**Side-entry in-mould labelling robot cell**

**Who needs it and why**
- We supply automation to moulders of thin-walled food cups. They want printed labels moulded into the cup without a separate labelling line.
- The cell stands beside the press. It puts labels into the open mould, takes out the finished cups and sets them upright on the line's conveyor.
- 60 cells a year, each tooled for one customer's cup.

**Mould, cup and label**
- Four cavities, pitch 300 mm along the entry direction and 290 mm in height.
- Cup: 100 mm deep, about 80 mm across the base, wall 7° a side.
- Wrap label: 66 mm high, 0.06 mm polypropylene.
- The mould opens 715 mm. Its centre is 1,050 mm in front of the cell's front wall and 1,315 mm above the floor.

**Targets**
- Mould-open time used by the robot: 2.5 s at most.
- One shot every 8 s.
- Two hours between label refills.
- Payload: 3 kg for putting labels in, 3 kg for taking cups out, 2 kg for setting cups down.
- Tools repeat within 0.3 mm in the mould.

**Site**
- Floor space 2.6 x 2.4 m, not counting what reaches toward the mould. Clear height 3.0 m.
- Fixed parts stay 300 mm or more from the mould's centre.
- Mass up to 1,600 kg, placed by crane.
- Once standing, the cell must adjust by 10 mm each way, in plan and in height.

**Connections**
- 400 V three-phase, 6 kW continuous; air at 6 bar.
- EUROMAP 67 press interface.
- Conveyor in a tunnel 600 mm wide and 450 mm high, entering opposite the operator's side; belt 600 mm above the floor.

**Safety**
- People walk past on all sides. Nobody may reach moving parts.
- ISO 10218-2 and IEC 60204-1 apply.

---

**What 2.5 seconds leaves**

The mould-open time sets most of this cell. The tool has to travel from the mould's centre to a place behind my front wall. With a 420 mm tool I choose 475 mm inside, a trip of 1,525 mm. At 3.6 m/s and 28 m/s² it takes 1.525/3.6 + 3.6/28 = 0.55 s. Two trips use 1.1 s, leaving 1.4 s for work in the mould.

One tool with labels on one face and suction cups on the other would be simplest. It needs four strokes in a row. At 0.4 s each, including time to grip and release, that makes 2.7 s in all, which is too slow. Two arms that move apart together need two strokes and 1.9 s. I take two arms.

Each arm strokes 121 mm: 100 for the cup and about 20 to clear it. Closed up, the label tool passes the cavity face by 22 mm, and the removed cups pass the cores by 17 mm.

**The entry axis**

A fixed beam carries a carriage, and the arms reach ahead of it. The beam's nose ends 337 mm from the mould's centre. Behind it I keep 290 mm of overrun, which puts the tool 730 mm ahead of the carriage's front plate.

The overrun is for a power failure. The motor's 16 N m spring brake gives 16 x 5/0.0637 = 1,257 N at the belt. Against 77 kg (53 kg moving, 6 kg payload, the rest rotating parts) that is 16.3 m/s², or 0.40 m from full speed once the brake has closed. Normal braking starts 0.23 m before the mould position, so the tool runs 0.17 m past it. The other 0.12 m allows the brake about 33 ms to close. Brakes of this size often take longer, so the drive's dynamic brake has to slow the axis until then; its force has to be worked out before release, and the stop tested. The nose buffer takes jogging speed only.

At the rear only 75 mm remains beyond home, so a shock absorber stands there. The loaded carriage brings 500 J, and a drive still pushing at peak adds 2,138 N x 0.048 m = 103 J. The absorber takes 620 J. That leaves only 3% on an estimated mass, so the moving parts have to be weighed before it is ordered. Taking 603 J in 48 mm means 12.6 kN on average, for which its 20 mm post has yet to be worked out.

A ball screw of 40 mm lead would have to turn at 5,400 rpm. A 50 mm AT10 steel-cord belt on a 40-tooth pulley needs 540 rpm, or 2,700 at the motor through a 5:1 reducer. The 3 kW motor gives 713 N rated and 2,138 N peak. Four 0.13 s bursts at peak in a 6.6 s cycle average 600 N (rms).

The beam is 200 x 150 x 6 mm steel tube on two posts. With about 60 kg hanging 760 mm ahead of the front post it sags some 0.07 mm. Two size 25 rails lie on strips that are milled after welding and stress relief, each against a shoulder.

**Long arms on short slides**

Both arms share two size 15 rails across the carriage. Each has a 400 W motor, a 2:1 belt stage and a 15 mm belt, giving 152 N rated and 455 N peak. An arm with tool and payload is about 20 kg, so 10 m/s² takes 200 N.

The arms are 20 mm 7075 plate, 110 mm high along the reach, routed and anodised. Vertically they are stiff. In the stroke direction they are not: 11 kg at 10 m/s² on 550 mm of free length bends the full section by 110 x 550³/(3 x 71,700 x 73,300) = 1.2 mm. It springs back, but the settling time has to be measured. There is room between the arms for thicker ones, but they would add to the moving mass.

Dowels locate the main plates from carriage to tool; the slide rails and their blocks are only screwed on. Where two holes lie far apart, one pin is a diamond, so that small pitch errors don't jam it.

**Getting a flat label onto a cone**

Labels wait in four magazines between the operator's doors and the tool's home place. Suction cups draw the lowest label, carry it 300 mm under a mandrel and press it on. Two jaws then close round the mandrel and lay the label down. Magazines and pick heads lean by the cone's 7°, so the label meets the mandrel flat.

The jaws are printed PA12. Eight per cell in two hands, reshaped for every cup, don't justify a mould.

The mandrels are acetal, turned hollow. Vacuum holds the label through 18 holes of 1 mm. At 50 kPa that is 14 mm² x 0.05 = 0.7 N on a label of about 1 g. With all 72 holes of the four mandrels open, the 16 m³/h pump keeps only about 8 kPa, so the jaws have to bring the label into contact first.

In the cavity a 20 kV charge throws the label onto the wall. An aluminium mandrel would be live all over, and would spark to the mould where the label doesn't cover it. Here a brass pin feeds two static-dissipative rings under the label. Its foot is 94 mm from the earthed plate, while 20 kV jumps some 20 mm of air even from a sharp point.

**Cups to the belt**

The conveyor needs the floor on the far side, so the stacker hangs from a beam on the roof. A traverse moves 410 mm, a lift 600 mm, and an air actuator turns the cups upright.

At 1.5 m/s a 20 mm lead screw would need 4,500 rpm from a 3,000 rpm motor. A module 1.5 rack with a 32-tooth pinion and a 5:1 reducer needs 2,984. The lift gives 473 N rated against about 130 N of weight, and a spring brake holds it. The flip needs about 5 N m (2.8 kg at 64 mm, 2 kg at 150 mm) of the actuator's 14. Check valves hold it when the air is dumped.

**Cabinet and guarding**

An aluminium profile frame would have many bolted joints under a 2.1 kN reversing force. I weld the cabinet from sawn S235 tube and laser-cut sheet; at 60 a year neither needs tooling. Doors and panels are folded sheet, carriage plates milled 6061.

The cabinet sits on a separate base of 100 mm tube. Jack screws shift it 10 mm each way before the corner bolts are tightened. The bolts stand in square holes of 33 mm, as round ones would limit a shift in both directions at once to about 7 mm each. M42 feet set the height.

Guard locks hold the doors. A stop brings the entry axis to rest in 0.13 s, and power drops 0.5 s after the command, when the locks release. The press guard closes the portal and the conveyor's tunnel closes the bay; without both, nothing runs.

The traverse belt runs on the roof, 2 m up, with only its driven end housed, and people walking past can reach that high. So a fixed guard encloses all that moves there. A hood in one piece would have to rise about 450 mm to pass the lift's column, to 3.19 m, which is more than the site's clear height. I make it a folded cover and two screwed sides: the sides come off first, then the cover slides out sideways. In 2 mm aluminium no piece weighs more than 9 kg.

Motors, reducers, rails, belts, cylinders, valves, pump and drives are bought. One energy chain serves the carriage, with two corrugated hoses on to the arms; two more chains serve the stacker.

**Building and servicing it**

The base comes first, then the painted cabinet, posts, beam, rails, entry drive and carriage. The arms follow. The label station slides in from the door side as one unit, and the stacker goes on from above, with its wrist and gripper fitted inside the cell. Electrics, panels, doors and the guard on the roof close the cell. Later, the entry belt is tensioned from the nose with the yellow cap off, and the magazines pull out 180 mm on drawers.

**Check against the brief**

- **Mould-open time:** met on paper at 1.9 s of 2.5; arm settling to be tested.
- **Shot time:** met on paper, with the moves adding up to 6.6 s of the 8 even if each entry trip takes 1.1 s.
- **Refill:** met. 70 mm of labels is about 1,160, or 2.6 hours at 8 s a shot, against two. The cell stops while a door is open.
- **Payload:** met by the drives; with both tools loaded the entry axis has 2,138/77 = 28 m/s². The worst slide block sees about 1.7 kN (107 N m of weight over 66 mm and 108 N m from the stroke over 62 mm, each shared by two blocks), against a rating above 10 kN.
- **Repeatability:** to be tested. The slide rails are only 66 mm apart, so 0.01 mm of play there becomes 0.11 mm at the tool. The parts list doesn't name the blocks' preload yet, and it must.
- **Floor space and height:** met, at 2,360 x 2,130 mm over the feet (2,600 x 2,400 allowed) and 2,740 mm over the guard on the roof (3,000 allowed). Inside it the lift's chain rises to 2,611 mm.
- **Distance to the mould:** met, 337 mm against 300.
- **Mass:** estimated at 1,420 kg of 1,600, to be weighed. The eyes need a spreader frame that stays above the guard on the roof.
- **Adjustment:** met in height, where the feet's threads leave 14 mm down and more than 100 up, and on paper in plan. The pads' square holes of 33 mm leave the M12 bolts (33 - 12)/2 = 10.5 mm each way in both directions together. There the 50 mm washers rest on only two sides of the hole, and 0.5 mm is left for errors between the two welded frames, so grip and fit have to be tested.
- **Power and air:** met on paper. The ratings of motors, pump and 24 V supply add up to 5,740 W before losses. But the entry axis takes only 2 x 500 J a shot, or 125 W at 8 s, in place of its 3,000 W; that leaves 3.1 kW of the 6 for losses. The entry axis peaks at 2,138 N x 3.6 m/s = 7.7 kW for an instant. The regulator is set to 6 bar.
- **Press interface:** the EUROMAP 67 socket, the press guard's contacts and the enables are there. The cell's two-channel emergency stop to the press isn't in the model yet and has to be wired in.
- **Conveyor:** met for the 600 x 450 mm tunnel and the belt at 600. The bay is 700 mm wide and 473 mm high under its lock's screws, and the stacker sets cups down as low as 560 mm.
- **Safety standards:** to be assessed. All that moves on the roof is inside a fixed guard. Whether an arm can reach the stacker through the conveyor's tunnel depends on the tunnel's length, which the buyer has to give. The mould space also has to stay free for 0.29 m beyond the tool, for the power-failure overrun.

design.py (build123d, millimetres) builds the pieces and their assembly, and ends with product, the parts list, where each made piece names the folder of its shop programs. Part 1 of 6:

FILE: design.py
"""Side-entry in-mould labelling robot cell: entry axis, twin arms, label feeders and stacker in a steel cabinet."""

from collections import defaultdict, namedtuple
from contextlib import contextmanager, nullcontext
from functools import cache, wraps
from math import acos, atan, cos, degrees, pi, radians, sin, sqrt, tan

from build123d import *


# ---------------------------------------------------------------- materials and finishes
STEEL, SHEET, SHAFT = "mild steel S235", "steel DC01", "steel C45"
ALU, ARM_ALU, PROFILE, ACETAL = "aluminium 6061-T6", "aluminium 7075-T6", "aluminium 6063-T6", "acetal (POM)"
GREY, DARK, YELLOW, BLACK = "#636b76 paint", "#484e58 paint", "#f2d92e paint", "blackened steel"
SILVER, CREAM, NYLON, AMBER = "#e2e3e6 anodised aluminium", "#e6e1cf plastic", "black plastic", "#8a5a08 clear plastic"

# ---------------------------------------------------------------- metric screws: pitch, clearance hole, head diameter, counterbore
# Class 8.8; those on moving parts, pulleys, tensioners and stops are set with medium thread locker.
Metric = namedtuple("Metric", "pitch clear head bore")
METRIC = {3: Metric(0.5, 3.4, 5.5, 6.5), 4: Metric(0.7, 4.5, 7, 8), 5: Metric(0.8, 5.5, 8.5, 9.5), 6: Metric(1, 6.6, 10, 11),
          8: Metric(1.25, 9, 13, 15), 10: Metric(1.5, 11, 16, 18), 12: Metric(1.75, 13.5, 18, 20)}

# ---------------------------------------------------------------- features
X, Y, Z = Vector(1, 0, 0), Vector(0, 1, 0), Vector(0, 0, 1)
WAYS = {"x": X, "y": Y, "z": Z, "+x": X, "+y": Y, "+z": Z, "-x": -X, "-y": -Y, "-z": -Z}
LEAD_IN, PRESS = 0.5, 0.02  # chamfer at the mouth of a seat; how much smaller a press fit's hole is
CUT, MIDDLE, UPRIGHT = Mode.SUBTRACT, [(0, 0)], (Align.CENTER, Align.CENTER, Align.MIN)

# Each piece keeps a list of its holes, threads, pockets, flanges, turned profiles and stock, as a drawing's tables do.
Hole = namedtuple("Hole", "kind at way d depth pitch blind")
Male = namedtuple("Male", "at way d depth pitch")
Pocket = namedtuple("Pocket", "axis start end u v r")
Flange = namedtuple("Flange", "a b out up height t")
Stock = namedtuple("Stock", "axis start end section")
Profile = namedtuple("Profile", "points")
TABLE = []


def spot(axis, level, u, v):
    """The point at that level along the axis; u and v are the other two coordinates, in the order x, y, z."""
    return Vector(*{"x": (level, u, v), "y": (u, level, v), "z": (u, v, level)}[axis[-1]])


def across(axis, level=0):
    """The sketch plane at that level whose coordinates are u and v."""
    return {"x": Plane.YZ.offset(level), "y": Plane.XZ.offset(-level), "z": Plane.XY.offset(level)}[axis]


def grid(us, vs):
    return [(u, v) for u in us for v in vs]


def shifted(points, du, dv=0):
    return [(u + du, v + dv) for u, v in points]


def pm(size, about=0):
    return about - size, about + size


def row(count, pitch, about=0):
    return [about + (k - (count - 1) / 2) * pitch for k in range(count)]


def polar(r, angles, about=(0, 0)):
    return [(about[0] + r * cos(radians(a)), about[1] + r * sin(radians(a))) for a in angles]


def corners(circle, about=(0, 0)):
    return polar(circle / 2, (45, 135, 225, 315), about)


def panel(u, v, r=0, mode=Mode.ADD):
    """In a sketch: the rectangle over the spans u and v."""
    with Locations((sum(u) / 2, sum(v) / 2)):
        size = abs(u[1] - u[0]), abs(v[1] - v[0])
        RectangleRounded(*size, r, mode=mode) if r else Rectangle(*size, mode=mode)


def discs(points, d, mode=CUT):
    with Locations(*points):
        Circle(d / 2, mode=mode)


def outline(*points, mode=Mode.ADD):
    """In a sketch: a polygon through points (u, v), or (u, v, radius) for a rounded corner."""
    flat = [p[:2] for p in points]
    turn = sum(a[0] * b[1] - a[1] * b[0] for a, b in zip(flat, flat[1:] + flat[:1]))
    face = Face(Wire.make_polygon(flat if turn > 0 else flat[::-1]))
    for u, v, r in (p for p in points if len(p) == 3):
        face = face.fillet_2d(r, [face.vertices().sort_by_distance((u, v, 0))[0]])
    add(face, mode=mode)


def block(x, y, z, mode=Mode.ADD):
    with Locations((sum(x) / 2, sum(y) / 2, sum(z) / 2)):
        Box(abs(x[1] - x[0]), abs(y[1] - y[0]), abs(z[1] - z[0]), mode=mode)


def rods(axis, points, d, start, end, mode=Mode.ADD):
    way = WAYS[axis] * (1 if end > start else -1)
    with Locations(*[Plane(spot(axis, start, *p), z_dir=way).location for p in points]):
        Cylinder(d / 2, abs(end - start), align=UPRIGHT, mode=mode)


def slab(axis, u, v, start, end, r=0, mode=Mode.ADD):
    """A rectangle with rounded corners, extruded along the axis."""
    with BuildSketch(across(axis, start)) as sketch:
        panel(u, v, r)
    extrude(sketch.sketch, amount=end - start, dir=WAYS[axis], mode=mode)


def turned(*points, mode=Mode.ADD):
    """A body of revolution about z through points (diameter, z)."""
    with BuildSketch(Plane.XZ) as sketch:
        outline(*[(d / 2, z) for d, z in points])
    revolve(sketch.sketch, Axis.Z, mode=mode)
    TABLE.append(Profile(points))


def holes(axis, points, d, start, end, kind="drill", pitch=0, blind=False):
    rods(axis, points, d, start, end, CUT)
    way = WAYS[axis] * (1 if end > start else -1)
    TABLE.extend(Hole(kind, spot(axis, start, *p), way, d, abs(end - start), pitch, blind) for p in points)


def seats(axis, points, d, start, end):
    """Bored seats with a lead-in, and a shoulder to stop on."""
    holes(axis, points, d, start, end, "seat", blind=True)
    with Locations(*[Plane(spot(axis, start, *p), z_dir=WAYS[axis] * (1 if end > start else -1)).location for p in points]):
        Cone(d / 2 + LEAD_IN, d / 2 - LEAD_IN, 2 * LEAD_IN, align=UPRIGHT, mode=CUT)


def clearance(axis, points, size, start, end):
    holes(axis, points, METRIC[size].clear, start, end)


def counterbores(axis, points, size, start, end, deep=None):
    """Clearance holes whose screw heads lie half a millimetre under the face."""
    clearance(axis, points, size, start, end)
    holes(axis, points, METRIC[size].bore, start, start + (deep or size + 0.5) * (1 if end > start else -1), "counterbore", blind=True)


def taps(axis, points, size, start, end, blind=False, pitch=None):
    """Tapped holes; a blind one is drilled three pitches deeper."""
    pitch = pitch or METRIC[size].pitch
    holes(axis, points, size, start, end, "tap", pitch, blind)
    if blind:
        rods(axis, points, size - pitch, end, end + 3 * pitch * (1 if end > start else -1), CUT)


def dowel_holes(axis, points, d, start, end, tight=False, blind=False):
    """Reamed: tight in the piece that keeps the dowels, a sliding fit in the one that goes over them."""
    holes(axis, points, d - PRESS if tight else d + PRESS, start, end, "ream", blind=blind)


def thread(axis, points, size, start, end, pitch=None):
    """Lists the outside thread of a shank."""
    way = WAYS[axis] * (1 if end > start else -1)
    TABLE.extend(Male(spot(axis, start, *p), way, size, abs(end - start), pitch or METRIC[size].pitch) for p in points)


def studs(axis, points, size, start, end, pitch=None):
    rods(axis, points, size, start, end)
    thread(axis, points, size, start, end, pitch)


def pocket(axis, u, v, start, end, r):
    slab(axis, u, v, start, end, r, CUT)
    TABLE.append(Pocket(axis, start, end, u, v, r))


def tube(axis, u, v, wall, start, end, r=None):
    """Rectangular hollow section over the spans u and v."""
    r = r or 2 * wall
    with BuildSketch(across(axis, start)) as sketch:
        panel(u, v, r)
        panel((u[0] + wall, u[1] - wall), (v[0] + wall, v[1] - wall), r - wall, CUT)
    extrude(sketch.sketch, amount=end - start, dir=WAYS[axis])
    TABLE.append(Stock(axis, start, end, {"type": "box", "wall": wall, "r": r}))


def flange(a, b, out, up, height, t):
    """Folds a leg up from the edge a-b of a sheet's outer face, with an inside radius of one thickness; out points away from the sheet."""
    a, b, out, up = Vector(a), Vector(b), WAYS[out], WAYS[up]
    with BuildSketch(Plane(a, x_dir=out, z_dir=out.cross(up))) as sketch:
        discs([(0, 2 * t)], 4 * t, Mode.ADD)
        discs([(0, 2 * t)], 2 * t)
        panel((0, 2 * t), (0, 2 * t), mode=Mode.INTERSECT)
        panel((t, 2 * t), (2 * t, height))
    extrude(sketch.sketch, amount=(b - a).length, dir=(b - a).normalized())
    TABLE.append(Flange(a, b, out, up, height, t))


def tray(width, height, depth, t, sides="lrtb"):
    """A sheet about the origin with its outer face on y = 0, and edges folded toward +y on the left, right, top and bottom."""
    x0, x1 = -width / 2 + 2 * t * ("l" in sides), width / 2 - 2 * t * ("r" in sides)
    z0, z1 = -height / 2 + 2 * t * ("b" in sides), height / 2 - 2 * t * ("t" in sides)
    block((x0, x1), (0, t), (z0, z1))
    edges = {"l": ((x0, 0, z0), (x0, 0, z1), "-x"), "r": ((x1, 0, z0), (x1, 0, z1), "+x"),
             "t": ((x0, 0, z1), (x1, 0, z1), "+z"), "b": ((x0, 0, z0), (x1, 0, z0), "-z")}
    for side in sides:
        flange(*edges[side], "+y", depth, t)


# ---------------------------------------------------------------- parts list
PIECES, MAKERS = {}, {}


def listed(entry):
    def enter(make):
        @cache
        @wraps(make)
        def build():
            TABLE.clear()
            part = make()
            build.table = list(TABLE)
            return part
        build.name = make.__name__.removeprefix("make_").replace("_", " ").capitalize()
        PIECES[build.name], MAKERS[build.name] = entry, build
        return build
    return enter


def made(material, finish):
    return lambda make: listed({"folder": make.__name__.removeprefix("make_"), "material": material, "finish": finish})(make)


def bought(what, material, grams, finish=None, **more):
    return listed({"bought": what, "material": material, "grams": grams, "finish": finish or material, **more})


def standard(name, what, make, *sizes):
    """A standard part in one of its sizes."""
    if name not in MAKERS:
        build = cache(lambda: make(*sizes))
        build.name, build.table = name, []
        PIECES[name], MAKERS[name] = {"bought": what}, build
    return MAKERS[name]


def make_cap_screw(size, length):
    with BuildPart() as part:
        rods("z", MIDDLE, size, -length, 0)
        rods("z", MIDDLE, METRIC[size].head, 0, size)
        with BuildSketch(Plane.XY.offset(size)):
            RegularPolygon(0.4 * size, 6, major_radius=False)
        extrude(amount=-0.55 * size, mode=CUT)
    return part.part


def make_button_screw(size, length):
    head = {3: 5.7, 4: 7.6, 5: 9.5, 6: 10.5}[size]
    with BuildPart() as part:
        turned((0, -length), (size, -length), (size, 0), (head, 0), (head, 0.08 * size), (0.8 * size, 0.55 * size), (0, 0.55 * size))
    return part.part


def make_pin(d, start, end):
    with BuildPart() as part:
        rods("z", MIDDLE, d, start, end)
    return part.part


def make_nut(size, thin=False):
    flats, height = {4: (7, 3.2), 5: (8, 4.7), 6: (10, 5.2), 8: (13, 6.8), 10: (16, 8.4), 12: (18, 10.8)}[size]
    with BuildPart() as part:
        with BuildSketch():
            RegularPolygon(flats / 2, 6, major_radius=False)
            Circle(size / 2, mode=CUT)
        extrude(amount=size / 2 if thin else height)
    return part.part


def make_ring(inside, outside, width):
    with BuildPart() as part:
        turned((inside, 0), (outside, 0), (outside, width), (inside, width))
    return part.part


BEARINGS = {688: (8, 16, 5), 6001: (12, 28, 8), 6002: (15, 32, 9), 6003: (17, 35, 10), 6204: (20, 47, 14)}  # sealed: bore, outside, width


def screw(size, length, head="cap"):
    code, make = {"cap": ("ISO4762", make_cap_screw), "button": ("ISO7380", make_button_screw)}[head]
    return standard(f"{head.capitalize()} screw M{size}x{length}", f"{code} M{size}x{length}", make, size, length)


def set_screw(size, length):
    return standard(f"Set screw M{size}x{length}", f"ISO4026 M{size}x{length}", make_pin, size, -length, 0)


def dowel(d, length):
    return standard(f"Dowel {d}x{length}", f"ISO2338 {d}x{length}", make_pin, d, 0, length)


def nut(size):
    return standard(f"Nut M{size}", f"ISO4032 M{size}", make_nut, size)


def lock_nut(size):
    return standard(f"Thin nut M{size}x1", f"ISO4035 M{size}x1", make_nut, size, True)


WASHERS = {5: (5.3, 10, 1), 8: (8.4, 16, 1.6), 10: (10.5, 20, 2)}


def washer(size):
    return standard(f"Washer M{size}", f"ISO7089 M{size}", make_ring, *WASHERS[size])


def bearing(number):
    bore, outside, width = BEARINGS[number]
    race = bore + 0.32 * (outside - bore)
    return (standard(f"Bearing {number} inner ring", f"BEARING {number}", make_ring, bore, race, width),
            standard(f"Bearing {number} outer ring", f"BEARING {number}", make_ring, race + 0.6, outside, width))


# ---------------------------------------------------------------- assembly sheet
PLACES, BODIES, STEPS = defaultdict(list), defaultdict(list), [[]]
JOINS, JOINTS, COUPLES, STOPS, DRIVES, CABLES = [], [], [], [], [], []


def facing(way, level, u=0, v=0):
    """A place whose own z points the given way."""
    return Plane(spot(way, level, u, v), z_dir=WAYS[way]).location


def join(how, one, *others):
    JOINS.extend([one, other, how] for other in others)


class Bench:
    """A unit's datum and body: pieces are put on it in the order of assembly, each from the side that is named."""

    def __init__(self, datum, body="frame"):
        self.datum, self.body = datum, body

    def at(self, place=Location(), body=None):
        return Bench(self.datum * place, body or self.body)

    def point(self, *p):
        return (self.datum * Pos(*p)).position

    def way(self, way):
        return self.point(WAYS.get(way, way) if isinstance(way, str) else way) - self.point(0, 0, 0)

    def step(self, names, way, travel):
        if way is None:
            STEPS[-1].append({"put": list(names), "in_place": "wound"})
        elif isinstance(way, list):
            STEPS[-1].append({"put": list(names), "path": [self.way(Vector(move)) for move in way]})
        else:
            STEPS[-1].append({"put": list(names), "from": self.way(way), "travel": travel})

    def copy(self, make, place, body=None):
        PLACES[make.name].append(self.datum * place)
        name = f"{make.name}-{len(PLACES[make.name])}"
        BODIES[body or self.body].append(name)
        return name

    def unit(self, parts, way="+z", travel=100):
        """Several pieces in one step, each (piece, place) or (piece, place, body)."""
        names = [self.copy(*part) for part in parts]
        self.step(names, way, travel)
        return names

    def each(self, make, places, way="+z", travel=100):
        return self.unit([(make, place) for place in places], way, travel)

    def put(self, make, place=Location(), way="+z", travel=100):
        return self.each(make, [place], way, travel)[0]

    def fit(self, make, way, level, points, travel=30):
        """Round pieces that stand on a face and come from the side that it looks to."""
        return self.each(make, [facing(way, level, *p) for p in points], way, travel)

    def screws(self, size, length, way, level, points, head="cap", travel=None):
        return self.fit(screw(size, length, head), way, level, points, travel or length + 2)

    @contextmanager
    def aside(self, name, way="+z", travel=100):
        """What is put inside is built aside, and then brought in as one."""
        STEPS.append([])
        yield
        steps = STEPS.pop()
        STEPS[-1].append({"group": name, "steps": steps})
        self.step([f"@{name}"], way, travel)

    def joint(self, name, kind, on, axis, at=(0, 0, 0), **more):
        JOINTS.append({"name": name, "type": kind, "on": on, "moves": name, "at": self.point(*at), "axis": self.way(axis), **more})

    def via(self, x, y, z, way=None):
        """A point on a cable's way."""
        return [self.body, self.point(x, y, z), *([self.way(way)] if way else [])]


def copies(name):
    return [place * MAKERS[name]() for place in PLACES[name]]


def threads(name):
    """The threads of a piece, from its table."""
    MAKERS[name]()
    rows = [t for t in MAKERS[name].table if isinstance(t, Male) or isinstance(t, Hole) and t.kind == "tap"]
    return [{"male": isinstance(t, Male), "d": t.d, "pitch": t.pitch, "from": t.at, "to": t.at + t.way * t.depth} for t in rows]


# ================================================================ base
LENGTH, WIDTH, ROOF = 2000, 1980, 1900  # the cabinet; the origin lies on the floor under its near front corner
BASE_TUBE, BASE_WALL, BASE_LOW = 100, 5, 82
BASE_TOP = BASE_LOW + BASE_TUBE
BASE_X, BASE_Y = (-45, 2030), (20, 1960)  # ends of the side tubes; their middles
FOOT_BLOCK, STUD_D, STUD_PITCH, STUD_TOP, STUD_FLATS = 95, 42, 3, 335, 20
DISC_D, DISC_T, STUD_TIP = 190, 18, 24
FEET = grid((BASE_X[0] - FOOT_BLOCK / 2, BASE_X[1] + FOOT_BLOCK / 2), BASE_Y)
CORNER_PLATE, CORNER_PLATE_T, PAD, PAD_T, CORNER_BOLT = (-45, 170), 10, 170, 20, [(135, 135)]
CORNER_PLAY, CORNER_WASHER_D, CORNER_WASHER_T = 10, 50, 8  # the jack screws shift the cabinet that far each way
LUG_W, LUG_H, LUG_T, LUG_OFF, JACK_Z = 44, 55, 12, 20, 33
PAD_LOW = BASE_TOP + CORNER_PLATE_T
FRAME_LOW = PAD_LOW + PAD_T
CORNERS = [Pos(0, 0), Pos(LENGTH, 0) * Rot(0, 0, 90), Pos(LENGTH, WIDTH) * Rot(0, 0, 180), Pos(0, WIDTH) * Rot(0, 0, 270)]
VENT = 6  # closed tubes breathe while they are welded


def base_tube(length):
    with BuildPart() as part:
        tube("x", pm(BASE_TUBE / 2), (0, BASE_TUBE), BASE_WALL, 0, length)
        holes("z", [(length / 2, 0)], VENT, 0, BASE_WALL)
    return part.part


@made(STEEL, GREY)
def make_base_side_tube():
    return base_tube(BASE_X[1] - BASE_X[0])


@made(STEEL, GREY)
def make_base_cross_tube():
    return base_tube(BASE_Y[1] - BASE_Y[0] - BASE_TUBE)


@made(STEEL, GREY)
def make_foot_block():
    with BuildPart() as part:
        slab("z", pm(FOOT_BLOCK / 2), pm(BASE_TUBE / 2), 0, BASE_TUBE)
        taps("z", MIDDLE, STUD_D, BASE_TUBE, 0, pitch=STUD_PITCH)
    return part.part


@made(STEEL, BLACK)
def make_levelling_stud():
    """Its tip is pressed into the disc; a 36 mm spanner turns it from above."""
    top = STUD_TOP - DISC_T
    with BuildPart() as part:
        turned((0, 4 - DISC_T), (STUD_TIP - 2, 4 - DISC_T), (STUD_TIP + 0.06, 5 - DISC_T), (STUD_TIP + 0.06, 0), (STUD_D, 0), (STUD_D, top - 2), (STUD_D - 4, top), (0, top))
        for side in (-1, 1):
            pocket("x", pm(24), (top - STUD_FLATS, top + 8), side * STUD_D / 2, side * 18, 7)
        thread("z", MIDDLE, STUD_D, top, 50, STUD_PITCH)
    return part.part


@made(STEEL, BLACK)
def make_foot_disc():
    with BuildPart() as part:
        turned((STUD_TIP, 0), (DISC_D - 2, 0), (DISC_D, 1), (DISC_D, DISC_T - 2), (DISC_D - 4, DISC_T), (STUD_TIP, DISC_T))
    return part.part


@made(STEEL, GREY)
def make_corner_plate():
    with BuildPart() as part:
        slab("z", CORNER_PLATE, CORNER_PLATE, 0, CORNER_PLATE_T, 25)
        taps("z", CORNER_BOLT, 12, CORNER_PLATE_T, 0)
    return part.part


@made(STEEL, GREY)
def make_jack_lug():
    with BuildPart() as part:
        with BuildSketch(across("y")):
            panel(pm(LUG_W / 2), (0, LUG_H - LUG_W / 2))
            discs([(0, LUG_H - LUG_W / 2)], LUG_W, Mode.ADD)
        extrude(amount=LUG_T)
        taps("y", [(0, JACK_Z)], 12, -LUG_T, 0)
    return part.part


floor = Bench(Location())
sides = floor.each(make_base_side_tube, [Pos(BASE_X[0], y, BASE_LOW) for y in BASE_Y])
crosses = floor.each(make_base_cross_tube, [Pos(x, BASE_Y[0] + BASE_TUBE / 2, BASE_LOW) * Rot(0, 0, 90) for x in (BASE_X[0] + BASE_TUBE / 2, BASE_X[1] - BASE_TUBE / 2)], "+z", 120)
foot_blocks = floor.each(make_foot_block, [Pos(*foot, BASE_LOW) for foot in FEET], "+z", 120)
corner_plates = floor.each(make_corner_plate, [corner * Pos(0, 0, BASE_TOP) for corner in CORNERS])
for k, side in enumerate(sides):
    join("weld", side, *crosses, *foot_blocks[k::2], *corner_plates[2 * k:2 * k + 2])
# Each corner has a jack screw across the side wall and one across the end wall.
JACKS = [(0, Pos(40, 0)), (0, Pos(0, 110) * Rot(0, 0, -90)), (1, Pos(LENGTH - 40, 0)), (1, Pos(LENGTH, 110) * Rot(0, 0, 90)),
         (2, Pos(LENGTH - 40, WIDTH) * Rot(0, 0, 180)), (2, Pos(LENGTH, WIDTH - 110) * Rot(0, 0, 90)),
         (3, Pos(40, WIDTH) * Rot(0, 0, 180)), (3, Pos(0, WIDTH - 110) * Rot(0, 0, -90))]
for (k, _), lug in zip(JACKS, floor.each(make_jack_lug, [place * Pos(0, -LUG_OFF, PAD_LOW) for _, place in JACKS])):
    join("weld", lug, corner_plates[k])
levellers = floor.each(make_levelling_stud, [Pos(*foot, DISC_T) for foot in FEET], "+z", 330)
for stud, disc in zip(levellers, floor.each(make_foot_disc, [Pos(*foot, 0) for foot in FEET], "-z", 30)):
    join("press", stud, disc)

# ================================================================ cabinet frame
POST, POST_R, WALL, SKIN = 100, 12, 3, 2
CAP_T, EYE_WALL, EYE_RAIL_R = 12, 6, 9  # the post caps and the rails under the lifting eyes are thick; the cell is lifted on a spreader frame
SILL_H, HEAD_H, BAR_W, BAR_D = 60, 80, 80, 40  # bottom rails, top rails; waist rails and mullions
FLOOR, HEAD, WAIST = FRAME_LOW + SILL_H, ROOF - HEAD_H, 865
SIDE, END = (POST, LENGTH - POST), (POST, WIDTH - POST)  # clear between the posts
PORTAL, PORTAL_POST = (520, 1540), 50
FLOOR_T, BEARER = 3, 60
PANEL_D, PANEL_HOLE, PANEL_GAP = 25, 15, 2  # depth of the panels' folded edges, where their screws stand, and the play above them, which shims take up
DOOR_W, SINGLE_W, DOOR_GAP, DOOR_D, DOOR_T = 602, 501, 3, 20, 1.5
DOOR_H = HEAD - WAIST - 2 * DOOR_GAP
WINDOW_W, SINGLE_WINDOW_W, WINDOW_H, WINDOW_R, PANE_LAP, PANE_T = 300, 250, 654, 50, 20, 4
TAPE_T = 1  # foam tape under a pane's lap lets it expand on the steel door
HANDLE_IN, HANDLE_SPAN, HINGE_Z, HINGE_H, HINGE_OUT = 50, 120, pm(341), 92, 6
BAND_X, BAND_H, BAND_D = (26, LENGTH), 100, 10
BAND_SCREWS, BAND_HOLE = row(4, 540, sum(BAND_X) / 2), 5  # M4 screws from behind, in wide holes
EYE_W, EYE_T, EYE_HOLE, EYE_X, EYE_Y = 104, 15, 38, (68, 1800), (12, 1762)
ROOF_EDGE, ROOF_T = 50, 2
BEAM_Y, BEAM_POSTS, POST_BOLTS = 1000, (185, 1485), grid(pm(45), pm(122))
SOLE_HALF, SOLE_T = (75, 140), 20  # threaded plates under the floor for the posts
TRAVERSE_X, TRAVERSE_BOLTS, TRAVERSE_SOLE_T = 571, row(4, 180, 1530), 10
ROOF_SLOT = ((425, 520), (1115, WIDTH - POST))  # the stacker's column and chain pass here, and stop a finger's gap short of its end
STAND_X, STAND_Y, STAND_LEG, STAND_TOP, STAND_T = (200, 1220), (290, 660), 50, 940, 6  # under the label station
PUMP_AT, PUMP_FEET = (1250, 1500), grid(pm(110), pm(70))

# The walls are laid out as seen from outside: s to the right, depth inward, z up.
near, rear, far, front = (floor.at(corner) for corner in CORNERS)
NEAR_MULLION = POST + 2 * DOOR_W + 3 * DOOR_GAP
MULLION = POST + DOOR_W + 2 * DOOR_GAP  # beside the rear door and beside the control cabinet's door
FAR_PANEL = (MULLION + BAR_W, MULLION + BAR_W + 500)
FAR_JAMB = FAR_PANEL[1] + BAR_W + SINGLE_W + 2 * DOOR_GAP
REAR_PANEL, REAR_WAIST = (MULLION + BAR_W, END[1]), WAIST - BAR_W
SIDE_SCREWS, END_SCREWS = row(5, 400, LENGTH / 2), row(5, 400, WIDTH / 2)
FAR_SCREWS, REAR_SCREWS = pm(180, sum(FAR_PANEL) / 2), row(3, 420, sum(REAR_PANEL) / 2)
ROOF_SIDE_SCREWS, ROOF_END_SCREWS, ROOF_SCREW_IN = row(6, 320, LENGTH / 2), row(3, 500, WIDTH / 2), 70
# The rest of the far side is the bay for the line's stacking conveyor, which stands on its own legs and, like the press, is no part of the cell.
# Its tunnel is screwed to the bay's four rivet nuts and enters a guard lock; until it does, the safety relay keeps all drives off.
FAR_LOWER, FAR_LOWER_SCREWS, BAY_SCREWS = (POST, 1200), SIDE_SCREWS[:3], SIDE_SCREWS[3:]
BAY_LOCK_AT = (1320, BAR_D / 2)
CATCH_HOLES, CATCH_DEPTH, CATCH_IN, TARGET_DEPTH = pm(18), 33, 70, 12
LOCK_H, LOCK_HALF, TONGUE_Z = 36, 60, 11.5  # the guard locks
DOOR_STOP_T, DOOR_STOP_H, SILL_STOP, HEAD_STOP = 10, 20, (10, 260), (140, 260)  # bars that a door shuts against, from its free edge
RIVET_HOLE = {4: 6, 5: 7, 6: 9}  # thin walls take rivet nuts
# Doors: wall, left edge, width, sill, and whether it hangs on the right.
Door = namedtuple("Door", "name wall s width sill right")
DOORS = [Door("left door", near, POST + DOOR_GAP, DOOR_W, WAIST, False), Door("right door", near, POST + DOOR_W + 2 * DOOR_GAP, DOOR_W, WAIST, True),
         Door("single door", near, NEAR_MULLION + BAR_W + DOOR_GAP, SINGLE_W, WAIST, True), Door("rear door", rear, POST + DOOR_GAP, DOOR_W, REAR_WAIST, False),
         Door("far door", far, FAR_JAMB - DOOR_GAP - SINGLE_W, SINGLE_W, WAIST, False), Door("control door", far, POST + DOOR_GAP, DOOR_W, WAIST, False)]


def from_free_edge(door, distance):
    return door.s + (distance if door.right else door.width - distance)


def catch_at(door):
    return from_free_edge(door, CATCH_IN)


def catch_holes(wall):
    return [(catch_at(door) + ds, CATCH_DEPTH) for door in DOORS if door.wall is wall for ds in CATCH_HOLES]


def rail_fixings(points, size, start, end):
    """A wall that is too thick for a rivet nut's grip is tapped."""
    if abs(end - start) > WALL:
        taps("z", points, size, start, end)
    else:
        holes("z", points, RIVET_HOLE[size], start, end)


def frame_rail(span, depth, height, up=(), down=(), catches=(), roof=(), band=(), heavy=False):
    """A rail of a wall with its fixings: M5 for the panels above and below it and for the roof, M4 for door switches."""
    wall = EYE_WALL if heavy else WALL
    with BuildPart() as part:
        tube("x", (0, depth), (0, height), wall, *span, EYE_RAIL_R if heavy else None)
        if up or roof:
            rail_fixings([(s, PANEL_HOLE) for s in up] + [(s, ROOF_SCREW_IN) for s in roof], 5, height, height - wall)
        if down:
            rail_fixings([(s, PANEL_HOLE) for s in down], 5, 0, wall)
        if catches:
            rail_fixings(catches, 4, 0, wall)
        if band:
            holes("y", [(s, height - BAND_H / 2) for s in band], BAND_HOLE, 0, wall)
            holes("y", [(s, height - BAND_H / 2) for s in band], 18, depth, depth - wall)
        if not (up or down or catches or roof):
            holes("z", [(sum(span) / 2, depth / 2)], VENT, 0, wall)
    return part.part


def upright(width, depth, length, wall=WALL, r=None):
    with BuildPart() as part:
        tube("z", (0, width), (0, depth), wall, 0, length, r)
        holes("y", [(width / 2, 120)], VENT, depth, depth - wall)
    return part.part


@made(STEEL, GREY)
def make_corner_pad():
    with BuildPart() as part:
        slab("z", (0, PAD), (0, PAD), 0, PAD_T, POST_R)
        slab("z", *[pm(13 / 2 + CORNER_PLAY, at) for at in CORNER_BOLT[0]], 0, PAD_T, 5, CUT)  # square, for a shift in both directions at once
    return part.part


@made(SHAFT, BLACK)
def make_corner_washer():
    return make_ring(13, CORNER_WASHER_D, CORNER_WASHER_T)


@made(STEEL, GREY)
def make_corner_post():
    return upright(POST, POST, ROOF - CAP_T - FRAME_LOW, r=POST_R)


@made(STEEL, GREY)
def make_post_cap():
    with BuildPart() as part:
        slab("z", (0, POST), (0, POST), 0, CAP_T, POST_R)
    return part.part


@made(STEEL, GREY)
def make_side_sill():
    return frame_rail(SIDE, POST, SILL_H, up=SIDE_SCREWS)


@made(STEEL, GREY)
def make_rear_sill():
    return frame_rail(END, POST, SILL_H, up=END_SCREWS)


@made(STEEL, GREY)
def make_front_sill():
    return frame_rail(END, POST, SILL_H)


@made(STEEL, GREY)
def make_near_head_rail():
    return frame_rail(SIDE, POST, HEAD_H, catches=catch_holes(near), roof=ROOF_SIDE_SCREWS, heavy=True)


@made(STEEL, GREY)
def make_far_head_rail():
    return frame_rail(SIDE, POST, HEAD_H, down=FAR_SCREWS, catches=catch_holes(far), roof=ROOF_SIDE_SCREWS)


@made(STEEL, GREY)
def make_rear_head_rail():
    return frame_rail(END, POST, HEAD_H, down=REAR_SCREWS, roof=ROOF_END_SCREWS)


@made(STEEL, GREY)
def make_lintel():
    return frame_rail(END, POST, HEAD_H, roof=ROOF_END_SCREWS, heavy=True)


@made(STEEL, GREY)
def make_near_waist_rail():
    return frame_rail(SIDE, BAR_D, BAR_W, down=SIDE_SCREWS, band=BAND_SCREWS)


@made(STEEL, GREY)
def make_far_waist_rail():
    return frame_rail(SIDE, BAR_D, BAR_W, up=FAR_SCREWS, down=SIDE_SCREWS, catches=shifted(grid(CATCH_HOLES, [0]), *BAY_LOCK_AT))


@made(STEEL, GREY)
def make_rear_waist_rail():
    return frame_rail(END, BAR_D, BAR_W, up=REAR_SCREWS, down=END_SCREWS)


@made(STEEL, GREY)
def make_rear_door_header():
    return frame_rail((POST, MULLION), BAR_W, BAR_W, catches=catch_holes(rear))


@made(STEEL, GREY)
def make_mullion():
    return upright(BAR_W, BAR_D, HEAD - WAIST)


@made(STEEL, GREY)
def make_rear_mullion():
    return upright(BAR_W, BAR_D, HEAD - REAR_WAIST)


@made(STEEL, GREY)
def make_door_jamb():
    return upright(SIDE[1] - FAR_JAMB, BAR_D, HEAD - WAIST, 2)


@made(STEEL, GREY)
def make_portal_post():
    return upright(PORTAL_POST, POST, HEAD - FLOOR)


@made(STEEL, GREY)
def make_stand_leg():
    return upright(STAND_LEG, STAND_LEG, STAND_TOP - STAND_T - FLOOR)


def door_stop(span):
    length = span[1] - span[0]
    with BuildPart() as part:
        block(pm(length / 2), (DOOR_D, DOOR_D + DOOR_STOP_T), (0, DOOR_STOP_H))
        TABLE.append(Stock("x", *pm(length / 2), {"type": "rect"}))
    return part.part


@made(STEEL, GREY)
def make_sill_stop():
    return door_stop(SILL_STOP)


@made(STEEL, GREY)
def make_head_stop():
    return door_stop(HEAD_STOP)


@made(STEEL, GREY)
def make_roof_rail():
    with BuildPart() as part:
        tube("y", pm(POST / 2), (0, HEAD_H), EYE_WALL, *END, EYE_RAIL_R)
        rail_fixings(grid(pm(25), ROOF_END_SCREWS), 5, HEAD_H, HEAD_H - EYE_WALL)
    return part.part


@made(STEEL, GREY)
def make_traverse_bearer():
    with BuildPart() as part:
        tube("y", pm(POST / 2), (-SILL_H, 0), 4, *END)
        holes("z", [(0, WIDTH / 2)], VENT, -SILL_H, 4 - SILL_H)
    return part.part


@made(STEEL, GREY)
def make_traverse_sole():
    with BuildPart() as part:
        block(pm(40), END, (0, TRAVERSE_SOLE_T))
        taps("z", grid([0], TRAVERSE_BOLTS), 8, TRAVERSE_SOLE_T, 0)
        TABLE.append(Stock("y", *END, {"type": "rect"}))
    return part.part


def rivet_nut(size):  # drawn without the bulge that setting raises behind the wall
    """Flush with the wall on z = 0."""
    with BuildPart() as part:
        rods("z", MIDDLE, RIVET_HOLE[size], -10, 0)
        rods("z", MIDDLE, size + 0.4, -WALL, 0, CUT)
        taps("z", MIDDLE, size, -WALL, -10)
    return part.part


@bought("knurled rivet nut M5, flush head", STEEL, 1.5, "zinc steel")
def make_rivet_nut():
    return rivet_nut(5)


@bought("knurled rivet nut M4, flush head", STEEL, 1, "zinc steel")
def make_small_rivet_nut():
    return rivet_nut(4)


@bought("knurled rivet nut M6, flush head", STEEL, 3, "zinc steel")
def make_large_rivet_nut():
    return rivet_nut(6)


@made(STEEL, GREY)
def make_floor_bearer():
    with BuildPart() as part:
        tube("x", pm(BEARER / 2), (-BEARER, 0), WALL, *SIDE)
        holes("z", [(LENGTH / 2, 0)], VENT, -BEARER, WALL - BEARER)
    return part.part


@made(STEEL, GREY)
def make_beam_bearer():
    with BuildPart() as part:
        tube("x", pm(BEARER / 2), (-BEARER, 0), 5, *SIDE)
        holes("z", [(LENGTH / 2, 0)], VENT, -BEARER, 5 - BEARER)
    return part.part


@made(STEEL, GREY)
def make_post_sole():
    with BuildPart() as part:
        slab("z", pm(SOLE_HALF[0]), pm(SOLE_HALF[1]), -SOLE_T, 0, 5)
        taps("z", POST_BOLTS, 10, 0, -SOLE_T)
    return part.part


def floor_sheet(span, post, corner, pump=()):
    with BuildPart() as part:
        slab("z", span, END, -FLOOR_T, 0)
        clearance("z", [(post + dx, BEAM_Y + dy) for dx, dy in POST_BOLTS], 10, 0, -FLOOR_T)
        holes("z", grid([corner], (CORNER_BOLT[0][1], WIDTH - CORNER_BOLT[0][1])), CORNER_WASHER_D + 6, 0, -FLOOR_T)
        if pump:
            holes("z", pump, RIVET_HOLE[6], 0, -FLOOR_T)
    return part.part


@made(STEEL, GREY)
def make_front_floor():
    return floor_sheet((POST, LENGTH / 2), BEAM_POSTS[0], CORNER_BOLT[0][0])


@made(STEEL, GREY)
def make_rear_floor():
    return floor_sheet((LENGTH / 2, SIDE[1]), BEAM_POSTS[1], LENGTH - CORNER_BOLT[0][0], [(PUMP_AT[0] + dx, PUMP_AT[1] + dy) for dx, dy in PUMP_FEET])


@made(STEEL, GREY)
def make_lifting_eye():
    with BuildPart() as part:
        with BuildSketch(across("y")):
            discs([(0, 8)], EYE_W, Mode.ADD)
            panel(pm(EYE_W), (-EYE_W, 8), mode=CUT)
            panel(pm(EYE_W / 2), (0, 8))
            discs([(0, 29)], EYE_HOLE)
        extrude(amount=-EYE_T)
    return part.part


# ---------------------------------------------------------------- guard wings, and the front wall that they hang on
WING_W, WING_H, WING_D, WING_T, WING_Z, WING_Y = 292, 1480, 30, 1.5, 1158, (310, 1750)
SLOT_ROWS, SLOT_RISE, SLOT_H, SLOT_PITCH, SLOT_LONG, SLOT_MID, SLOT_SHORT = 43, 33.7, 19, 60, 51, 43, 29
WING_RIBS, WING_HINGE_Z, WING_HINGE_HOLE, WING_HINGE_ROWS = pm(10 * SLOT_RISE), row(3, 18 * SLOT_RISE), 20, row(3, 33)
WING_HINGE_X = WING_W / 2 + 4  # the hinge line, from the wing's middle


def front_wall(span, hinge_y):
    with BuildPart() as part:
        slab("x", span, (0, ROOF - FRAME_LOW), -SKIN, 0)
        clearance("x", [(hinge_y, WING_Z - FRAME_LOW + z + dz) for z in WING_HINGE_Z for dz in WING_HINGE_ROWS], 5, -SKIN, 0)
    return part.part


@made(SHEET, GREY)
def make_near_front_wall():
    return front_wall((POST_R, PORTAL[0]), WING_Y[0] - HINGE_OUT - WING_HINGE_HOLE)


@made(SHEET, GREY)
def make_far_front_wall():
    return front_wall((PORTAL[1], WIDTH - POST_R), WING_Y[1] + HINGE_OUT + WING_HINGE_HOLE)


@made(SHEET, YELLOW)
def make_guard_wing():
    edge = (3 * SLOT_PITCH + SLOT_LONG - SLOT_SHORT) / 2
    rows = row(SLOT_ROWS, SLOT_RISE)
    with BuildPart() as part:
        tray(WING_W, WING_H, WING_D, WING_T)
        with BuildSketch(across("y")):
            for xs, zs, length in ((row(4, SLOT_PITCH), rows[::2], SLOT_LONG), (row(3, SLOT_PITCH), rows[1::2], SLOT_MID), (pm(edge), rows[1::2], SLOT_SHORT)):
                with Locations(*grid(xs, zs)):
                    SlotOverall(length, SLOT_H)
        extrude(amount=-WING_T, mode=CUT)
        clearance("y", [(WING_HINGE_X - WING_HINGE_HOLE, z + dz) for z in WING_HINGE_Z for dz in WING_HINGE_ROWS], 5, 0, WING_T)
    return part.part


@made(STEEL, YELLOW)
def make_wing_rib():
    with BuildPart() as part:
        tube("x", (0, 20), pm(15), 1.5, *pm(WING_W / 2 - 3 * WING_T))
    return part.part


def hinge_leaf(fixed, leaf, lying, holes_at=None):
    """Half of a three-knuckle hinge about z; the leaf lies on a face 6 from the pin."""
    knuckles = [(-HINGE_H / 2, -15.2), (15.2, HINGE_H / 2)] if fixed else [(-15, 15)]
    with BuildPart() as part:
        block(*leaf, pm(HINGE_H / 2))
        rods("z", MIDDLE, 12.4, *pm(HINGE_H / 2), CUT)
        for span in knuckles:
            rods("z", MIDDLE, 11, *span)
            block(*lying, span)
        rods("z", MIDDLE, 5 if fixed else 5.1, *pm(16), Mode.ADD if fixed else CUT)
        if holes_at:
            clearance(holes_at, grid([-WING_HINGE_HOLE], WING_HINGE_ROWS), 5, 0, HINGE_OUT)
    return part.part


@bought("stainless friction hinge 92 x 60, 3 N m", "stainless steel 304", 75)
def make_wing_hinge_wall_leaf():
    return hinge_leaf(True, ((3, HINGE_OUT), (-30, -4)), ((3, 5), (-7, 0)), "x")


@bought("stainless friction hinge 92 x 60, 3 N m", "stainless steel 304", 65)
def make_wing_hinge_wing_leaf():
    return hinge_leaf(False, ((-30, -4), (3, HINGE_OUT)), ((-7, 0), (3, 5)), "y")


@bought("weld-on door hinge 92", STEEL, 100, GREY)
def make_door_hinge_frame_leaf():
    return hinge_leaf(True, ((-32, -4), (3, HINGE_OUT)), ((-7, 0), (3, 5)))


@bought("weld-on door hinge 92", STEEL, 30, GREY)
def make_door_hinge_door_leaf():
    return hinge_leaf(False, ((4, 13), (4, HINGE_OUT)), ((0, 7), (3, 5)))


# ---------------------------------------------------------------- doors, panels and roof
def handle_holes(width):
    return grid([width / 2 - HANDLE_IN], pm(HANDLE_SPAN / 2))


def door(width, window=0, switch=()):
    """Hangs on its left edge, and is turned over to hang on the right."""
    with BuildPart() as part:
        tray(width, DOOR_H, DOOR_D, DOOR_T)
        if window:
            slab("y", pm(window / 2), pm(WINDOW_H / 2), 0, DOOR_T, WINDOW_R, CUT)
        if switch:
            holes("y", switch, 22.5, 0, DOOR_T)
            holes("y", KEY_LOCKS, 22.5, 0, DOOR_T)
            clearance("y", [DOOR_EARTH], 6, 0, DOOR_T)  # masked from paint
        clearance("y", handle_holes(width), 6, 0, DOOR_T)
        for side in (-1, 1):
            clearance("z", grid(pm(CATCH_HOLES[1], width / 2 - CATCH_IN), [TARGET_DEPTH]), 4, side * DOOR_H / 2, side * (DOOR_H / 2 - DOOR_T))
    return part.part


MAIN_SWITCH_AT, DOOR_EARTH = (180, 250), (-240, -380)
KEY_LOCKS, CAM_REACH = grid([DOOR_W / 2 - sum(HEAD_STOP) / 2], pm(DOOR_H / 2 - 45)), 38  # their cams turn behind the stop bars
STIFFENER_IN = 21


@made(SHEET, GREY)
def make_wide_door():
    return door(DOOR_W, WINDOW_W)


@made(SHEET, GREY)
def make_single_door():
    return door(SINGLE_W, SINGLE_WINDOW_W)


@made(SHEET, GREY)
def make_control_door():
    return door(DOOR_W, switch=[MAIN_SWITCH_AT])


@made(STEEL, GREY)
def make_door_stiffener():  # a closed section along the free edge keeps the door from twisting
    with BuildPart() as part:
        tube("z", pm(15), (0, 15), 1.5, *pm(DOOR_H / 2 - 10))
    return part.part


KEY_LOCK = "quarter-turn lock M22x1.5 with double-bit key insert and detent"
CAM_LOW = -DOOR_D - DOOR_STOP_T - 0.2


@bought(KEY_LOCK, "zinc", 45, "chrome")
def make_key_lock():
    """Its head stands on the door at z = 0; two lugs end the cam's turn."""
    with BuildPart() as part:
        turned((8.1, CAM_LOW + 0.1), (22, CAM_LOW + 0.1), (22, 0), (28, 0), (28, 3), (25, 5), (16, 5), (16, -8), (8.1, -8))
        block((-5.5, -1), (-9.5, -6), (CAM_LOW - 3, CAM_LOW + 0.1))
        block((6, 9.5), (1, 5.5), (CAM_LOW - 3, CAM_LOW + 0.1))
        thread("z", MIDDLE, 22, 0, -14, 1.5)
    return part.part


@bought(KEY_LOCK, "zinc", 15, "chrome")
def make_key_lock_spindle():
    with BuildPart() as part:
        turned((0, CAM_LOW), (8, CAM_LOW), (8, -7.9), (15, -7.9), (15, -5), (5, -5), (5, 3), (0, 3))
        block(pm(5.5), pm(1.5), (-5, 1))
        block(pm(2.8), pm(2.8), (CAM_LOW - 2.8, CAM_LOW))
        taps("z", MIDDLE, 4, CAM_LOW - 2.8, CAM_LOW + 8)
    return part.part


@bought("cam 38 for a quarter-turn lock", "steel", 10, "zinc steel")
def make_key_lock_cam():
    """Open, it points along -x."""
    with BuildPart() as part:
        with BuildSketch(Plane.XY.offset(CAM_LOW - 3)):
            Circle(6)
            panel((-CAM_REACH, 0), pm(6))
            Rectangle(5.7, 5.7, mode=CUT)
        extrude(amount=3)
    return part.part


@bought("lock nut M22x1.5", "steel", 8, "zinc steel")
def make_key_lock_nut():
    return back_nut(22, 28, 6)


def pane(width):
    with BuildPart() as part:
        slab("y", pm(width / 2 + PANE_LAP), pm(WINDOW_H / 2 + PANE_LAP), 0, PANE_T, WINDOW_R)
    return part.part


@made("PC", AMBER)
def make_wide_pane():
    return pane(WINDOW_W)


@made("PC", AMBER)
def make_narrow_pane():
    return pane(SINGLE_WINDOW_W)


def pane_tape(width):  # laid from the roll; drawn as one frame
    with BuildPart() as part:
        slab("y", pm(width / 2 + PANE_LAP), pm(WINDOW_H / 2 + PANE_LAP), 0, TAPE_T, WINDOW_R + PANE_LAP)
        slab("y", pm(width / 2), pm(WINDOW_H / 2), 0, TAPE_T, WINDOW_R, CUT)
    return part.part


@bought("double-sided acrylic foam tape 20 x 1, 1890 long", "foam", 26, "black rubber")
def make_wide_pane_tape():
    return pane_tape(WINDOW_W)


@bought("double-sided acrylic foam tape 20 x 1, 1790 long", "foam", 25, "black rubber")
def make_narrow_pane_tape():
    return pane_tape(SINGLE_WINDOW_W)


@bought("nylon bow handle 120, M6 inserts", "PA6", 55, NYLON)
def make_door_handle():
    half = HANDLE_SPAN / 2
    with BuildPart() as part:
        with BuildSketch(across("x", -10)):
            outline((0, -half - 9), (-26, -half - 9, 8), (-42, -half + 8, 8), (-42, half - 8, 8), (-26, half + 9, 8), (0, half + 9),
                    (0, half - 9), (-20, half - 9, 4), (-29, half - 18, 4), (-29, 18 - half, 4), (-20, 9 - half, 4), (0, 9 - half))
        extrude(amount=20)
        taps("y", grid([0], pm(half)), 6, 0, -14)
    return part.part


def guard_lock():
    with BuildPart() as part:
        slab("z", pm(LOCK_HALF), (DOOR_D + 1, 46), -LOCK_H, 0, 2)
        clearance("z", grid(CATCH_HOLES, [CATCH_DEPTH]), 4, -LOCK_H, 0)
        rods("y", [(0, -TONGUE_Z)], 12, DOOR_D, 40, CUT)
    return part.part


@bought("coded door safety switch with guard lock 1000 N, locked without power, escape release, 24 V, 2 channels", "PA6", 160, "#c0281e plastic")
def make_door_switch():
    return guard_lock()


@bought("coded door safety switch with guard lock 1000 N, released without power, 24 V, 2 channels", "PA6", 160, "#c0281e plastic")
def make_control_door_switch():
    return guard_lock()


@bought("coded target with locking pin for the door safety switch", "PA6", 25, "#c0281e plastic")
def make_door_target():
    with BuildPart() as part:
        slab("z", pm(26), (4, DOOR_D), -14, 0, 2)
        rods("y", [(0, DOOR_GAP + DOOR_T - TONGUE_Z)], 8, DOOR_D, 36)
        taps("z", grid(CATCH_HOLES, [TARGET_DEPTH]), 4, 0, -12)
    return part.part


def wall_panel(span, heights, screws, ports=(), windows=()):
    """A tray about its middle, screwed to the rails through its top and bottom edges."""
    height = heights[1] - heights[0] - PANEL_GAP
    with BuildPart() as part:
        tray(span[1] - span[0] - 2, height, PANEL_D, SKIN)
        for side in (-1, 1):
            clearance("z", [(s - sum(span) / 2, PANEL_HOLE) for s in screws], 5, side * height / 2, side * (height / 2 - SKIN))
        for at, d in ports:
            holes("y", [at], d, 0, SKIN)
        for window in windows:
            slab("y", *window, 0, SKIN, 3, CUT)
    return part.part


# Supplies, press interface and operator's station are in the rear wall
CONVEYOR_PLUG_AT = (470, 60)  # in the far wall, beside the bay
MAINS_AT, PRESS_PLUG_AT, AIR_AT, AIR_SCREWS = (200, 60), (40, 60), (-560, 60), grid(pm(30, -450), [130])
PRESS_PLUG_CUT, PRESS_PLUG_SCREWS = (76, 48), grid(pm(46), pm(21))  # Euromap 67: a bulkhead housing of size 32 A

SCREEN_AT, SCREEN_CUT, SCREEN_SCREWS, STOP_AT = (-150, 200), (259, 201), grid(pm(139), pm(90)), (100, 200)


@made(SHEET, GREY)
def make_near_lower_panel():
    return wall_panel(SIDE, (FLOOR, WAIST - BAR_W), SIDE_SCREWS)


@made(SHEET, GREY)
def make_far_lower_panel():
    """Its slots let in the air for the pump and the control box."""
    return wall_panel(FAR_LOWER, (FLOOR, WAIST - BAR_W), FAR_LOWER_SCREWS, [(CONVEYOR_PLUG_AT, 25.5)], [(pm(4, s), (60, 200)) for s in row(12, 20, -200)])


@made(SHEET, GREY)
def make_rear_lower_panel():
    ports = [(MAINS_AT, 25.5), (AIR_AT, 25.5), *((at, 6.6) for at in AIR_SCREWS), *((at, 4.5) for at in shifted(PRESS_PLUG_SCREWS, *PRESS_PLUG_AT))]
    return wall_panel(END, (FLOOR, REAR_WAIST - BAR_W), END_SCREWS, ports, [[pm(size / 2, at) for size, at in zip(PRESS_PLUG_CUT, PRESS_PLUG_AT)]])


@made(SHEET, GREY)
def make_far_upper_panel():
    return wall_panel(FAR_PANEL, (WAIST, HEAD), FAR_SCREWS, [((0, 0), 22.5)])


@made(SHEET, GREY)
def make_rear_upper_panel():
    return wall_panel(REAR_PANEL, (REAR_WAIST, HEAD), REAR_SCREWS, [(STOP_AT, 22.5), *((at, 4.5) for at in shifted(SCREEN_SCREWS, *SCREEN_AT))],
                      [[pm(size / 2, at) for size, at in zip(SCREEN_CUT, SCREEN_AT)]])


@bought("shim washer 5.5 x 15 x 2", STEEL, 2, "zinc steel")
def make_panel_shim():
    return make_ring(5.5, 15, PANEL_GAP)


@made(PROFILE, YELLOW)
def make_band():
    with BuildPart() as part:
        block(BAND_X, (-BAND_D, 0), pm(BAND_H / 2))
        taps("y", grid(BAND_SCREWS, [0]), 4, 0, -6, blind=True)
        TABLE.append(Stock("x", *BAND_X, {"type": "rect"}))
    return part.part


def roof_screws(span):
    edge = ROOF_SCREW_IN if span[0] < LENGTH / 2 else LENGTH - ROOF_SCREW_IN
    seam = LENGTH / 2 + (-25 if span[0] < LENGTH / 2 else 25)
    return grid([x for x in ROOF_SIDE_SCREWS if span[0] < x < span[1] and abs(x - TRAVERSE_X) > POST], (ROOF_SCREW_IN, WIDTH - ROOF_SCREW_IN)) + grid((edge, seam), ROOF_END_SCREWS)


ROOF_SPANS = (ROOF_EDGE, LENGTH / 2), (LENGTH / 2, LENGTH - ROOF_EDGE)
CHAIN_TRAY_X, CHAIN_TRAY_SCREWS, ROOF_GLAND, PORT_D = 670, (970, 1760), (760, 1760), 60
ANCHOR_SCREWS, ROOF_ANCHOR_Y = grid([0], pm(24.5)), 1382  # the fixed end of the traverse's chain
ROOF_ANCHOR_SCREWS = [(CHAIN_TRAY_X + dx, ROOF_ANCHOR_Y) for _, dx in ANCHOR_SCREWS]
# The fixed guard over all that moves on the roof; its feet and bars are placed from its middle
HOOD_X, HOOD_Y, HOOD_TOP, HOOD_BAR = (365, 805), (850, WIDTH + 6), 2740, 16
HOOD_W, HOOD_L, HOOD_H = HOOD_X[1] - HOOD_X[0], HOOD_Y[1] - HOOD_Y[0], HOOD_TOP - ROOF - ROOF_T
HOOD_MID, HOOD_FEET = (sum(HOOD_X) / 2, sum(HOOD_Y) / 2), grid(pm(HOOD_W / 2 + PANEL_HOLE), row(4, 290))
HOOD_BARS = grid(row(3, 500), [HOOD_H / 2 - SKIN - HOOD_BAR / 2]) + grid(pm(HOOD_L / 2 - SKIN - HOOD_BAR / 2), [0])


@made(SHEET, GREY)
def make_front_roof():
    with BuildPart() as part:
        slab("z", ROOF_SPANS[0], (ROOF_EDGE, WIDTH - ROOF_EDGE), 0, ROOF_T)
        slab("z", *ROOF_SLOT, 0, ROOF_T, 6, CUT)
        slab("z", (0, EYE_X[0] + EYE_W / 2 + 10), (EYE_Y[1] - 10, EYE_Y[1] + EYE_T + 10), 0, ROOF_T, 6, CUT)
        clearance("z", roof_screws(ROOF_SPANS[0]), 5, ROOF_T, 0)
        clearance("z", grid([TRAVERSE_X], TRAVERSE_BOLTS), 8, ROOF_T, 0)
        clearance("z", grid([CHAIN_TRAY_X], CHAIN_TRAY_SCREWS), 5, ROOF_T, 0)
        clearance("z", ROOF_ANCHOR_SCREWS, 4, ROOF_T, 0)
        holes("z", shifted(HOOD_FEET, *HOOD_MID), RIVET_HOLE[5], ROOF_T, 0)
        holes("z", [ROOF_GLAND], PORT_D, ROOF_T, 0)
    return part.part


@made(SHEET, GREY)
def make_rear_roof():
    with BuildPart() as part:
        slab("z", ROOF_SPANS[1], (ROOF_EDGE, WIDTH - ROOF_EDGE), 0, ROOF_T)
        slab("z", pm(EYE_W / 2 + 10, EYE_X[1]), (EYE_Y[1] - 10, EYE_Y[1] + EYE_T + 10), 0, ROOF_T, 6, CUT)
        clearance("z", roof_screws(ROOF_SPANS[1]), 5, ROOF_T, 0)
    return part.part


@made("aluminium 5052-H32", YELLOW)
def make_roof_guard():
    """Lid and ends in one; the lid's outer face is y = 0."""
    with BuildPart() as part:
        tray(HOOD_L, HOOD_W, HOOD_H, SKIN, "lr")
    return part.part


@made(ALU, YELLOW)
def make_roof_guard_bar():
    """Welded across the cover; the sides are screwed to its ends."""
    with BuildPart() as part:
        block(pm(HOOD_W / 2), pm(HOOD_BAR / 2), pm(HOOD_BAR / 2))
        for side in (-1, 1):
            taps("x", MIDDLE, 5, side * HOOD_W / 2, side * (HOOD_W / 2 - 12), blind=True)
        TABLE.append(Stock("x", *pm(HOOD_W / 2), {"type": "rect"}))
    return part.part


@made("aluminium 5052-H32", YELLOW)
def make_roof_guard_side():
    """Its inner face is y = 0, and its foot is folded outward."""
    with BuildPart() as part:
        tray(HOOD_L, HOOD_H, PANEL_D, SKIN, "b")
        clearance("y", HOOD_BARS, 5, 0, SKIN)
        clearance("z", grid(row(4, 290), [PANEL_HOLE]), 5, -HOOD_H / 2, SKIN - HOOD_H / 2)
    return part.part


# ---------------------------------------------------------------- the control cabinet's box, welded in behind the far wall
BOX_W, BOX_H, BOX_FRONT, BOX_BACK = MULLION - POST, HEAD - WAIST, 50, 340
BOX_S, BOX_Z = (POST + MULLION) / 2, (WAIST + HEAD) / 2
BACKPLANE_W, BACKPLANE_H, BACKPLANE_D, BACKPLANE_T, BACKPLANE_SCREWS = 570, 860, 305, 4, grid(pm(260), pm(405))
FAN_AT, FAN_HOLES, BOX_PORTS, BOX_EARTH = (-190, 190), 105, grid(row(3, 90, 120), [190]), (-90, 100)


@made(SHEET, GREY)
def make_control_box():
    """Back and sides; the back's outer face is y = 0."""
    with BuildPart() as part:
        tray(BOX_W, BOX_H, BOX_BACK - BOX_FRONT + 30, SKIN, "lr")
        clearance("y", BACKPLANE_SCREWS, 6, 0, SKIN)
    return part.part


def box_end(fan):
    """The air comes in through the floor at one side, and leaves through the lid at the other, clear of the roof rail."""
    with BuildPart() as part:
        with BuildSketch():
            half, back = BOX_W / 2 - SKIN, BOX_BACK - SKIN
            outline((-half, BOX_FRONT), (half, BOX_FRONT), (half, back, SKIN), (-half, back, SKIN))
            with Locations(*grid(row(7, 14, FAN_AT[0]) if fan else row(20, 14, 130), [FAN_AT[1]])):
                SlotOverall(92, 8, rotation=90, mode=CUT)
        extrude(amount=SKIN)
        if fan:
            clearance("z", grid(pm(FAN_HOLES / 2, FAN_AT[0]), pm(FAN_HOLES / 2, FAN_AT[1])), 4, 0, SKIN)
            holes("z", BOX_PORTS, PORT_D, 0, SKIN)
            clearance("z", [BOX_EARTH], 6, 0, SKIN)  # masked from paint
    return part.part


@made(SHEET, GREY)
def make_control_box_floor():
    return box_end(True)


@made(SHEET, GREY)
def make_control_box_lid():
    return box_end(False)


HOME_X, STATION_HALF, STATION_WALL = 475, 315, 10  # the tool's home place; the label station's walls stand to each side of it
STATION_SCREWS = grid(pm(STATION_HALF + STATION_WALL / 2, HOME_X), row(3, 120, 480))
VALVE_PANEL_X, VALVE_PANEL_Y = (1060, 1255), 345
VALVE_PANEL_SCREWS = grid(row(3, 70, sum(VALVE_PANEL_X) / 2), [VALVE_PANEL_Y])


@made(STEEL, GREY)
def make_stand_top():
    with BuildPart() as part:
        slab("z", (STAND_X[0] - 65, STAND_X[1] + 60), (STAND_Y[0] - 40, STAND_Y[1] + 40), -STAND_T, 0, 15)
        slab("z", (280, 670), (340, 610), -STAND_T, 0, 30, CUT)
        slab("z", (860, 1150), (430, 610), -STAND_T, 0, 30, CUT)
        clearance("z", STATION_SCREWS + VALVE_PANEL_SCREWS, 5, -STAND_T, 0)
    return part.part
